We need a new vacuum suction cup for the catalogue, the bellows sort, for customers who pick cartons and plastic mouldings off stacks with a gripper. We'd sell about 20,000 a year at a middling price. It screws onto the male 1/8 NPT pipe stubs that their grippers already have, with a 17 mm spanner. Supply is an ejector, normally 60 kPa below atmosphere and 90 at most. I want to rate it at 1.9 kg, at rest on a level face at 60 kPa, with about double that in hand, and at 45 N holding force at 90 kPa.

At 60 kPa it should pull the piece up by at least 8 mm. It has to settle on faces up to 8 degrees off level and on mouldings crowned to a 50 mm radius. Keep each cup inside a 42 mm circle, no more than 30 mm tall and under 15 g, because they sit in tight rows on fast arms. Halls run from 10 to 50 °C and they're dusty: crumbs over half a millimetre mustn't reach the ejector. Operators must be able to change a worn cup by hand and leave the pipework alone, but it mustn't come off in use.

As you know, we're a normal vacuum components house: machining, press work, rubber and plastics moulding, finishing and assembly here, with the usual suppliers for castings, sintered parts, springs, wire goods, printed parts and standard hardware.

## Design

## How much area 1.9 kg needs

1.9 kg weighs 18.6 N, so double in hand means about 37 N at 60 kPa. A rigid seal would need 37 / 0.06 = 617 mm², or 28 mm across. A soft cup lets go earlier, because its lip buckles and peels. I therefore put the inner edge of the sealing land at 35.5 mm, which encloses 990 mm² and gives 59 N on paper. I expect a little over 60% of that in use, about 37 N. At 90 kPa I expect about 45 N, only half of the 89 N on paper. Both are estimates still to be tested.

The lip is 37 mm across. From waist to rim it covers 7.4 mm of radius at a slope of 24°, so laid flat it can't spread beyond about 38.5 mm. That leaves room in the 42 mm circle.

## One fold or two

The lip alone can't give 8 mm of lift. Its underside rises only about 4 mm from the land to the throat, so a fold has to supply the rest.

One fold takes 7.9 mm of height between waist and neck, and the whole product is then 26.6 mm tall. A second fold of the same size would make it 34.5 mm, over the 30 mm limit. I take one fold and make it travel far: the waist rises about 6 mm and the lip lying flat gives the remainder of a 9.5 mm stroke.

An 8° slope makes a 5 mm height difference across the land, which lies within that stroke.

## Firm to spring back, soft to seal

The fold has to push the lip back down after every pick, while the lip has to follow board and crowned mouldings. One hardness serves only one of these jobs well. Soft throughout, the walls would have to be thicker to return, and the fold would no longer close so far. Firm throughout, the cup would hold more but seal worse on rough board.

So the bellows is polyurethane (TPU) of 60 Shore A and the lip is TPU of 30 Shore A. Polyurethane stands up to rubbing on cartons better than silicone does, and 50 °C doesn't call for silicone.

## Walls that fold in the right order

The fold is 31.2 mm across, with a rounded bead 2 mm thick at its edge to keep vacuum from drawing it inward. The upper cone is about 1.2 mm thick near the neck, where it hinges, and 1.4 mm where the crease's radius begins. The lower cone is 1.2 mm. The waist is a ring 2.1 mm thick round an 18 mm throat, so it stays round under load.

As the cup closes, the waist travels up round a collar that hangs from the neck. The collar is 16.4 mm across, so the throat clears it by 0.8 mm on each side. Its end is the stop at 9.5 mm of stroke, 0.6 mm beyond the metal spigot, so the workpiece lands on polyurethane. On a 50 mm crown the work bulges about 0.5 mm into that gap over the bore, and 0.3 mm over the metal. The 0.3 mm left must also cover moulding tolerance and the collar's squeeze, so I can't yet say that it clears; that needs a trial at 90 kPa. Eight half-round grooves, 0.7 mm deep, let air pass while the work lies there.

Eight low domes on top of the lip, 0.5 mm high, face the underside of the fold and keep the two from sticking together.

## A lip that stays down at its edge

The lip is 1.6 mm thick, and its underside is a plain cone parallel to its top. A ball touches the outer land first as long as its surface there is flatter than the lip's 24°. That holds down to a radius of 17.75 / sin 24.4° = 43 mm, so a 50 mm crown first touches at the edge. Cleats under the lip would give it something to rock on, so there are none.

The firm bellows runs on under the lip as a skirt, 30 mm across on its underside and 0.9 mm thick, with 0.7 mm of soft material lapped over it. A butt joint at the waist would bond only a narrow ring. The conical part of this lap alone gives about π × 27 × 4.2 = 356 mm². If the whole 45 N went through it, that would average 0.13 MPa.

## A neck that comes off by hand

A fitting bonded into the cup would be secure, but each worn cup would then take the pipe joint with it. A clamp would need a tool. I use a snap: a 12 mm shank ending in a 13.6 mm barb, in a neck moulded with an 11.2 mm bore. The shank stretches the neck by 7%, and that grip is the seal. The neck's shoulder is 4.6 mm thick against a shank 4.5 mm long, so at nominal sizes there is no end play. The shank's tolerance of ±0.1 mm can use up that difference, so the neck's own tolerance has yet to be worked out with it.

The barb's lead-in is 16°, because a blunter one would roll the neck inward. Wetted, the neck should go on with 15 to 30 N. Dry, it should hold about 75 N against the 45 N rating. These forces are estimates to be tested.

## The fitting and its port

The port is a 1/8-27 NPSF female thread, 8 mm deep, for a pipe that enters 6.9 mm when wrench-tight. On a plain NPT stub it needs the usual thread sealant; a dryseal NPTF stub can do without.

The fitting is aluminium 6061-T6, anodised black, and weighs about 6 g. In brass the same 2.3 cm³ would weigh 19 g and break the 15 g limit alone. A plastic one would creep under the wedging of a taper thread. The head is 20 mm across, flush with the neck as moulded, with flats 16.9 mm apart so that a 17 mm spanner always fits.

## Keeping crumbs out of the ejector

A bought stainless steel 304 mesh disc, 8 mm across and 1.5 mm high, sits in the end of the spigot. Its openings are 0.4 mm and together equal a 4.3 mm bore. It goes in from the cup's side, so the flow presses it against its shoulder. With the cup off it can be brushed clean, or, with the fitting unscrewed, pushed out with a rod through the port.

## Making 20,000 a year

The fitting is round, so it comes from bar: port end turned, flats milled, spigot end turned, then tumbled and anodised. A casting would need nearly all the same cuts.

Steel injection moulds pay at this number. Two slides form the outside of the bellows and one core forms the inside. The fold is the core's only undercut: it is 26 mm across inside, so the 18 mm throat stretches by about 45% as the warm part is stripped. That limits how deep the fold can be hollowed. The collar has draft on both sides.

The bellows then goes over a loose core into a second mould, where the lip is injected onto it. The lip fills through a film gate round the rim's upper edge, which is trimmed, so no gate mark lies on the sealing land.

## Assembly and service

Press the filter into the fitting, wet the neck, push the cup on until the barb snaps in, and let it dry. Screw the fitting to the gripper by its flats. Later changes need only a new cup, some water and time to dry. Air comes through the pipe stub, so the cup needs no hose or cable of its own.

## Check against the brief

- **1.9 kg with double in hand at 60 kPa:** to be tested. The estimate is 37 N, just about double, with nothing spare. Fast moves and upright faces must be derated.
- **45 N at 90 kPa:** to be tested; the estimate only equals the target.
- **8 mm lift at 60 kPa:** missed with 1.9 kg hanging; to be tested with a light piece, where the estimate is 9.1 mm. At 20 kPa it falls to about 5 mm. Over the fold's mean diameter of about 26 mm, 60 kPa pulls with 32 N. The load takes 18.6 N of that and leaves 13 N, which is what 25 kPa gives with a light piece: about 6 mm of lift. Before release the fold's walls must be made thinner, though not its bead, so that it lifts 8 mm under the full load; how thin has to be worked out and tested, also at 90 kPa, where thin walls may dish, and the cup will spring back less firmly. The model still has the thicker walls described above.
- **8° slope:** to be tested; the stroke allows it.
- **50 mm crown:** first contact is at the land; sealing is to be tested. Below 43 mm the lip touches further in.
- **42 mm circle:** met, about 38.5 mm laid flat, and about 41 mm if the lip is also tilted by 8° about the fold.
- **30 mm height:** met, 26.6 mm.
- **15 g:** met, 12.9 g.
- **1/8 NPT stub and 17 mm spanner:** met, with sealant on a plain NPT stub.
- **Crumbs over 0.5 mm:** met, 0.4 mm openings.
- **10 to 50 °C:** to be tested for holding force at the warm end, where polyurethane softens. The estimates above leave nothing for that, so if force is lost there, the lip must be made firmer before release and its sealing tried again.
- **Change by hand, secure in use:** to be tested. Still wet, the neck may hold only about 50 N, and pushed on dry it can roll in.
- **Middling price:** not costed, so still open; the cost of the pieces, assembly and both moulds at 20,000 a year has to be worked out before release.

The main trade-off is the soft lip, which gives up holding force for sealing on board.

design.py (build123d, millimetres) builds the pieces and their assembly, and ends with product, the parts list, where each made piece names the folder of its shop programs. Its other words: bodies: what moves as one, the first standing still; joins: how the copies of a body hold; joints: a tree, each at 0 in the pose drawn; holds_by: the pair that keeps a setting, or hand, or load; order: each copy with the way it comes from, and how far; show: about six seconds of the product at work; stands: false if it is held, hung or bolted down; mounted: what a wall, door or bench holds; flexes: a piece that bends as the hinge; part_of: the larger machine; in_place: wound, tied or threaded where it sits; yearly: how many are made in a year; spec: the ratings, loads, sizes and flows of such a product; turn: leaves its place by turning; tools: tool points with their payload; tolerances: datums, sizes and fits that matter, by piece.

FILE: design.py
"""Bellows suction cup, 37 mm, polyurethane in two hardnesses, with a 1/8 NPSF female fitting and a mesh filter."""

from math import asin, atan2, ceil, cos, degrees, hypot, radians, sin, tan

from build123d import *


# Cup; heights start at the sealing edge
LIP_D = 37
CUP_H = 18.6
STROKE = 9.5  # the lip lies flat, the fold shuts and turns up round the neck, and the workpiece nears the support
TILT = 10  # each way, on a sloping workpiece

# Bellows, 60 Shore A
NECK_D = 20
ROOT_Z = 13.5  # the upper cone leaves the neck here
ROOT_R = 2.2
FOLD_D = 31.2
FOLD_Z = 9.6
FOLD_R = 1  # bead round the fold
FOLD_BLEND_R = 1
WAIST_D = 22.2
WAIST_Z = 5.6
WAIST_R = 1.3
ROOT_WALL = 1.1  # of the upper cone at the neck, where it hinges
FOLD_WALL = 1.6  # of the upper cone at the bead, so that vacuum doesn't dish it
LOWER_WALL = 1.2  # of the lower cone
CREASE_R = 0.8  # inside the fold
BLEND_R = 0.5  # between upper cone and support
THROAT_D = 18  # bore of the waist, a thick ring that stays round under load; it stretches by 45% to leave the core
THROAT_R = 1.5
SKIRT_D = 30  # the firm skirt runs out under the lip to here: it stiffens the lip's root, and the bond is a long lap
SKIRT_R = 0.3  # in the bond's corners
NECK_BORE_D = 11.2  # as moulded; the spigot stretches it by 7%, and its grip is the seal
NECK_NIP = 0.1  # the neck's shoulder is thicker than the shank is long, so it has no end play
NECK_LEAD = 0.6
SUPPORT_D = 16.4  # open collar round the barb: it keeps the neck from rolling in, and the workpiece off the metal
SUPPORT_TAPER = 0.1  # draft on each side
SUPPORT_R = 0.3
AIRWAYS = 8  # grooves that let the air pass while the workpiece lies on the support
AIRWAY_R = 0.7

# Lip, 30 Shore A
EDGE_H = 1.4
EDGE_R = 0.5
DOMES = 8
DOME_CIRCLE = 28.8
DOME_D = 2.5
DOME_H = 0.5
LAND_D = 35.5  # inner edge of the land; the underside is smooth and parallel to the top, so the land stays down all through the stroke
LAP_T = 0.7  # of the lip where it lies on the skirt

# Fitting; heights start at the head's underside
HEAD_D = NECK_D
HEAD_H = 8
TOP_D = 13.5
CONE_H = 1.5
FLATS = 16.9  # 17 with all its tolerance below, so that a 17 mm spanner always fits
PIPE_D = 10.29  # the port is 1/8-27 NPSF female to ANSI B1.20.3, for a male 1/8 NPT or NPTF pipe thread
PORT_PITCH = 25.4 / 27
PORT_FLANKS = 60
PORT_ROOT_D = 10.1  # gives a pitch diameter of 9.43 after anodising
PORT_ROOT_W = 0.1  # a dryseal thread is cut almost sharp, so that roots and crests seal
PORT_MINOR_D = 8.75
PORT_MOUTH_D = 10.8
PORT_DEPTH = 8  # a wrench-tight pipe enters 6.9, and one turn more at its smallest
PORT_DRILL_DEPTH = 10
DRILL_ANGLE = 118
BORE_D = 6.5
SHANK_D = 12
SHANK_L = 4.5
BARB_D = 13.6  # ring barb; the wetted neck goes over it with 15 to 30 N, and dry it holds about 75 N
BARB_L = 4
BARB_LEAD = 16  # of its lead-in; a blunter one would roll the neck inward
TIP_D = 11.6  # finds the neck's chamfer
SPIGOT_R = 0.3  # no sharp edge meets the neck
SEAT_D = 8  # H8, for a push-in filter disc of that size
SEAT_DEPTH = 2
SEAT_LEAD = 0.3
SEAT_R = 0.2

# Mesh filter
FILTER_NIP = 0.08  # its thin rim gives as it is pushed into the seat; a rod through the port pushes it out again
RIM_T = 0.15  # sheet of the rim
FILTER_H = 1.5
FILTER_R = 0.3
MESH_GAP = 0.4
MESH_WIRE = 0.2

# The spigot is round, so the flats sit at any angle to the domes
FITTING_TURN = -28
CUP_TURN = 5

SPIGOT_L = SHANK_L + BARB_L
LEAD_L = (BARB_D - TIP_D) / 2 / tan(radians(BARB_LEAD))
FILTER_D = SEAT_D + FILTER_NIP
FILTER_Z = CUP_H - SPIGOT_L + SEAT_DEPTH - FILTER_H
BEAD_AT = FOLD_D / 2 - FOLD_R


def slope_to_waist(r, z):
    """Slope of the cone that starts at radius r and height z and runs smoothly into the waist."""
    out, up = r - WAIST_D / 2 - WAIST_R, abs(z - WAIST_Z)
    return degrees(atan2(up, out) - asin(WAIST_R / hypot(out, up)))


UPPER_SLOPE = degrees(atan2(ROOT_Z - FOLD_Z - FOLD_R, BEAD_AT - NECK_D / 2))
LOWER_SLOPE = slope_to_waist(BEAD_AT, FOLD_Z - FOLD_R)
LIP_SLOPE = slope_to_waist(LIP_D / 2, EDGE_H)


def corner(sketch, r, z):
    """The corner of a half section that lies nearest to radius r and height z."""
    return sketch.vertices().sort_by_distance((r, z, 0))[0]


def chamber_roof(r):
    """Height of the upper cone's inner face at radius r."""
    wall = FOLD_WALL + (ROOT_WALL - FOLD_WALL) * (BEAD_AT - r) / (BEAD_AT - NECK_D / 2)
    return FOLD_Z + FOLD_R - wall / cos(radians(UPPER_SLOPE)) + (BEAD_AT - r) * tan(radians(UPPER_SLOPE))


def chamber_floor(r):
    """Height of the lower cone's inner face at radius r."""
    return FOLD_Z - FOLD_R + LOWER_WALL / cos(radians(LOWER_SLOPE)) - (BEAD_AT - r) * tan(radians(LOWER_SLOPE))


def lip_top(r):
    """Height of the lip's upper face at radius r."""
    return EDGE_H + (LIP_D / 2 - r) * tan(radians(LIP_SLOPE))


def lip_underside(r):
    """Height of the underside of lip and skirt at radius r."""
    return (LAND_D / 2 - r) * tan(radians(LIP_SLOPE))


def bond_line():
    """The joint between bellows and lip: a step at the waist, the lap, and the skirt's end."""
    waist, skirt = WAIST_D / 2, SKIRT_D / 2
    skirt_t = lip_top(LAND_D / 2) * cos(radians(LIP_SLOPE)) - LAP_T
    with BuildLine() as bond:
        step = Line((waist, WAIST_Z), (waist - LAP_T, WAIST_Z))
        turn = CenterArc((waist + WAIST_R, WAIST_Z), WAIST_R + LAP_T, 180, 90 - LIP_SLOPE)
        end = PolarLine((skirt, lip_underside(skirt)), skirt_t, 90 - LIP_SLOPE)
        Line(turn @ 1, end @ 1)
    return bond.line, [step @ 1, end @ 1]


def make_bellows():
    neck, waist, throat, skirt = NECK_D / 2, WAIST_D / 2, THROAT_D / 2, SKIRT_D / 2
    bore, barb, support = NECK_BORE_D / 2, BARB_D / 2, SUPPORT_D / 2
    shoulder_z = CUP_H - SHANK_L - NECK_NIP
    # Roof and floor meet in the crease
    room, overlap = chamber_roof(neck) - chamber_floor(neck), chamber_floor(BEAD_AT) - chamber_roof(BEAD_AT)
    crease = neck + (BEAD_AT - neck) * room / (room + overlap)
    blend = waist + WAIST_R * (1 - sin(radians(LOWER_SLOPE)))
    bond, bond_corners = bond_line()
    with BuildPart() as bellows:
        # Half section: upper cone and neck, shoulder for the barb, support, chamber, throat and skirt, then waist and bead
        with BuildSketch(Plane.XZ) as section:
            with BuildLine():
                Polyline((BEAD_AT, FOLD_Z + FOLD_R), (neck, ROOT_Z), (neck, CUP_H),
                         (bore + NECK_LEAD, CUP_H), (bore, CUP_H - NECK_LEAD), (bore, shoulder_z), (barb, shoulder_z),
                         (barb + SUPPORT_TAPER, STROKE), (support - SUPPORT_TAPER, STROKE), (support, chamber_roof(support)),
                         (crease, chamber_roof(crease)), (throat, chamber_floor(throat)),
                         (throat, lip_underside(throat)), (skirt, lip_underside(skirt)))
                add(bond)
                bead = ThreePointArc((BEAD_AT, FOLD_Z + FOLD_R), (FOLD_D / 2, FOLD_Z), (BEAD_AT, FOLD_Z - FOLD_R))
                cone = PolarLine(bead @ 1, BEAD_AT - blend, 180 + LOWER_SLOPE, length_mode=LengthMode.HORIZONTAL)
                TangentArc(cone @ 1, (waist, WAIST_Z), tangent=cone % 1)
            make_face()
            fillet(corner(section, neck, ROOT_Z), ROOT_R)
            fillet(corner(section, crease, chamber_roof(crease)), CREASE_R)
            fillet([corner(section, BEAD_AT, FOLD_Z + FOLD_R), corner(section, BEAD_AT, FOLD_Z - FOLD_R)], FOLD_BLEND_R)
            fillet([corner(section, throat, chamber_floor(throat)), corner(section, throat, lip_underside(throat))], THROAT_R)
            fillet(corner(section, support, chamber_roof(support)), BLEND_R)
            fillet([corner(section, barb, STROKE), corner(section, support, STROKE)], SUPPORT_R)
            fillet([corner(section, bore, shoulder_z), corner(section, barb, shoulder_z)], SPIGOT_R)
            fillet([corner(section, at.X, at.Y) for at in bond_corners], SKIRT_R)
        revolve(axis=Axis.Z)
        with Locations((0, 0, STROKE)), PolarLocations((barb + support) / 2, AIRWAYS, start_angle=180 / AIRWAYS):
            Cylinder(AIRWAY_R, support - barb + AIRWAY_R, rotation=(0, 90, 0), mode=Mode.SUBTRACT)
    return bellows.part


def make_lip():
    rim, waist, skirt = LIP_D / 2, WAIST_D / 2, SKIRT_D / 2
    blend = waist + WAIST_R * (1 - sin(radians(LIP_SLOPE)))
    ball_r = (DOME_D**2 / 4 + DOME_H**2) / (2 * DOME_H)
    bond, bond_corners = bond_line()
    with BuildPart() as dome:
        Sphere(ball_r)
        split(bisect_by=Plane.XY.offset(ball_r - DOME_H - LAP_T / 2))
    with BuildPart() as lip:
        # Half section: the lap on the skirt, sealing band, rim and top
        with BuildSketch(Plane.XZ) as section:
            with BuildLine():
                add(bond)
                Polyline((skirt, lip_underside(skirt)), (LAND_D / 2, 0), (rim, 0), (rim, EDGE_H))
                cone = Line((rim, EDGE_H), (blend, lip_top(blend)))
                TangentArc(cone @ 1, (waist, WAIST_Z), tangent=cone % 1)
            make_face()
            fillet(corner(section, rim, 0), EDGE_R)
            fillet([corner(section, at.X, at.Y) for at in bond_corners], SKIRT_R)
        revolve(axis=Axis.Z)
        # Domes keep the folded bellows from sticking to the lip
        with PolarLocations(DOME_CIRCLE / 2, DOMES):
            with Locations(Pos(Z=lip_top(DOME_CIRCLE / 2)) * Rot(Y=LIP_SLOPE) * Pos(Z=DOME_H - ball_r)):
                add(dome.part)
    return lip.part


def thread_turn():
    """One turn of the port thread's groove; it stays just clear of the next turn."""
    root, width = PORT_ROOT_D / 2, 0.98 * PORT_PITCH
    inner = root - (width - PORT_ROOT_W) / 2 / tan(radians(PORT_FLANKS / 2))
    with BuildPart() as groove:
        with BuildLine():
            Helix(PORT_PITCH, PORT_PITCH, inner)
        with BuildSketch(Plane.XZ):
            Polygon((inner, -width / 2), (root, -PORT_ROOT_W / 2), (root, PORT_ROOT_W / 2), (inner, width / 2), align=None)
        sweep(is_frenet=True)
    return groove.part


def make_fitting():
    head, shank, barb, seat = HEAD_D / 2, SHANK_D / 2, BARB_D / 2, SEAT_D / 2
    bore, minor, mouth = BORE_D / 2, PORT_MINOR_D / 2, PORT_MOUTH_D / 2
    seat_z, drill_z = SEAT_DEPTH - SPIGOT_L, HEAD_H - PORT_DRILL_DEPTH
    groove = thread_turn()
    with BuildPart() as fitting:
        # Head and barbed spigot
        with BuildSketch(Plane.XZ) as outside:
            Polygon((0, -SPIGOT_L), (TIP_D / 2, -SPIGOT_L), (barb, LEAD_L - SPIGOT_L), (barb, -SHANK_L), (shank, -SHANK_L),
                    (shank, 0), (head, 0), (head, HEAD_H - CONE_H), (TOP_D / 2, HEAD_H), (0, HEAD_H), align=None)
            fillet([corner(outside, barb, LEAD_L - SPIGOT_L), corner(outside, barb, -SHANK_L),
                    corner(outside, shank, -SHANK_L), corner(outside, shank, 0)], SPIGOT_R)
        revolve(axis=Axis.Z)
        # Spanner flats
        split(bisect_by=Plane.XZ.offset(FLATS / 2), keep=Keep.BOTTOM)
        split(bisect_by=Plane.XZ.offset(-FLATS / 2), keep=Keep.TOP)
        # Air passage: filter seat, bore and chamfered port
        with BuildSketch(Plane.XZ) as passage:
            Polygon((0, -SPIGOT_L), (seat + SEAT_LEAD, -SPIGOT_L), (seat, SEAT_LEAD - SPIGOT_L), (seat, seat_z), (bore, seat_z),
                    (bore, drill_z - (minor - bore) / tan(radians(DRILL_ANGLE / 2))), (minor, drill_z),
                    (minor, HEAD_H - (mouth - minor)), (mouth, HEAD_H), (0, HEAD_H), align=None)
            fillet(corner(passage, seat, seat_z), SEAT_R)
        revolve(axis=Axis.Z, mode=Mode.SUBTRACT)
        # Port thread
        with Locations([(0, 0, HEAD_H - PORT_DEPTH + turn * PORT_PITCH) for turn in range(ceil(PORT_DEPTH / PORT_PITCH))]):
            add(groove, mode=Mode.SUBTRACT)
    return fitting.part


def make_filter():
    pitch = MESH_GAP + MESH_WIRE
    wires = int(BORE_D / pitch)
    outer, inner, cloth_z = FILTER_D / 2, BORE_D / 2, FILTER_H - RIM_T - MESH_WIRE
    with BuildPart() as screen:
        # The rim is a shallow cup of thin sheet, which goes into the seat bottom first
        with BuildSketch(Plane.XZ) as rim:
            Polygon((outer, 0), (outer, FILTER_H), (inner, FILTER_H), (inner, FILTER_H - RIM_T),
                    (outer - RIM_T, FILTER_H - RIM_T), (outer - RIM_T, 0), align=None)
            fillet(corner(rim, outer, FILTER_H), FILTER_R)
            fillet(corner(rim, outer - RIM_T, FILTER_H - RIM_T), FILTER_R - RIM_T)
        revolve(axis=Axis.Z)
        # Woven wire cloth, welded into the rim; its wires lie in one plane
        with BuildSketch(Plane.XY.offset(cloth_z)):
            with GridLocations(pitch, 0, wires, 1):
                Rectangle(MESH_WIRE, FILTER_D)
            with GridLocations(0, pitch, 1, wires):
                Rectangle(FILTER_D, MESH_WIRE)
            Circle((FILTER_D + BORE_D) / 4, mode=Mode.INTERSECT)
        extrude(amount=MESH_WIRE)
    return screen.part


if __name__ == "__main__":
    assembly = Compound(children=[
        Location((0, 0, CUP_H), (0, 0, FITTING_TURN)) * make_fitting(),  # Fitting-1
        Location((0, 0, FILTER_Z)) * make_filter(),  # Mesh filter-1
        Location((0, 0, 0), (0, 0, CUP_TURN)) * make_bellows(),  # Bellows-1
        Location((0, 0, 0), (0, 0, CUP_TURN)) * make_lip(),  # Suction cup lip-1
    ])

# Supply: vacuum to 90 kPa below atmosphere, from the gripper's ejector through the port. There are no motors, cables or boards.
product = {
    "name": "Bellows suction cup 37 mm with 1/8 NPSF female fitting",
    "yearly": 20000,
    "pieces": {
        # The port is a straight dryseal thread; d is the pipe's nominal size, and the cut root is PORT_ROOT_D
        "Fitting": {"folder": "fitting", "material": "aluminium 6061-T6", "finish": "black anodised",
                    "threads": [{"male": False, "d": PIPE_D, "pitch": PORT_PITCH, "from": [0, 0, HEAD_H], "to": [0, 0, HEAD_H - PORT_DEPTH]}]},
        "Mesh filter": {"bought": "push-in rimmed wire mesh filter disc 8 x 1.5, 0.4 mm openings", "material": "stainless steel 304",
                        "finish": "stainless steel", "grams": 0.1},
        "Bellows": {"folder": "bellows", "material": "TPU", "finish": "#0f8a2c plastic"},
        "Suction cup lip": {"folder": "lip", "material": "TPU", "finish": "#fafc32 plastic"},
    },
    # Only the bellows' neck stays with the fitting; its waist moves with the lip
    "bodies": {"fitting": ["Fitting-1", "Mesh filter-1", "Bellows-1"], "lip": ["Suction cup lip-1"]},
    # The neck is drawn as moulded, inside the shank that stretches it; fitted, it is about 0.5 mm wider outside
    "joins": [["Fitting-1", "Mesh filter-1", "press"], ["Bellows-1", "Fitting-1", "snap"], ["Suction cup lip-1", "Bellows-1", "overmould"]],
    # The vacuum draws the lip up and the workpiece tilts it; the bellows is its guide and its return spring.
    # It tilts about any level line, and less as the fold closes
    # The whole stroke takes 90 kPa or a push of 25 N; 60 kPa gives 9.1 mm. The waist rises only 6 mm of it, and the rest is the lip
    # lying flat. That, and its wrapping round curved work, have no joint of their own: the lip moves as a whole
    "joints": [{"name": "stroke", "type": "turn-slide", "on": "fitting", "moves": "lip", "at": [0, 0, FOLD_Z], "axis": [0, 0, 1],
                "about": [0, 1, 0], "range": {"slide": [0, STROKE], "turn": [-TILT, TILT]}, "flexes": "Bellows-1", "holds_by": "load"}],
    "tools": [{"on": "Suction cup lip-1", "at": [0, 0, 0], "payload_kg": 1.9}],  # at rest and level: half of the 37 N that it holds at 60 kPa
    "order": [
        {"put": ["Fitting-1"]},
        {"put": ["Mesh filter-1"], "from": [0, 0, -1], "travel": 5},
        # The lip is injected onto the bellows in the second mould
        {"group": "cup", "steps": [{"put": ["Bellows-1"]}, {"put": ["Suction cup lip-1"], "in_place": "poured"}]},
        {"put": ["@cup"], "from": [0, 0, -1], "travel": 10},  # with the neck wetted; it dries before use
    ],
    "show": [
        {"move": {"stroke.turn": TILT, "stroke.slide": 1.5}, "seconds": 0.8},  # the lip settles on a sloping part
        {"move": {"stroke.turn": -TILT}, "seconds": 1.2},
        {"move": {"stroke.turn": 0}, "seconds": 0.6},
        {"move": {"stroke.slide": STROKE}, "seconds": 1.2},  # vacuum folds the bellows and lifts the part
        {"move": {"stroke.slide": STROKE}, "seconds": 1},
        {"move": {"stroke.slide": 0}, "seconds": 1.2},  # vented, it springs back
    ],
    "stands": False,
    "mounted": ["Fitting-1"],
    "part_of": "vacuum gripper",
    "tolerances": {"Fitting": {"general": "ISO 2768-mK",
                               "features": [*({"at": [0, side * FLATS / 2, HEAD_H / 2], "place": 0.05} for side in (-1, 1)),
                                            {"at": [SEAT_D / 2, 0, SEAT_DEPTH / 2 - SPIGOT_L], "size": "H8"}]}},
    "spec": {
        "size": [LIP_D, LIP_D, CUP_H + HEAD_H],
        "grams": 12.9,
        "mates": [["Fitting-1", "1/8 NPT"]],  # the male pipe is NPT; the port itself is NPSF
        "celsius": [10, 50],
        "loads": [{"on": "Suction cup lip-1", "newtons": 45, "way": [0, 0, -1]}],  # holding force at 90 kPa, an estimate
        # The mesh's openings add up to a bore of 4.3 mm
        "flows": [{"of": "air", "bar": -0.9, "in": [0, 0, 1], "out": [0, 0, CUP_H + HEAD_H - 1], "bore": 4}],
    },
}
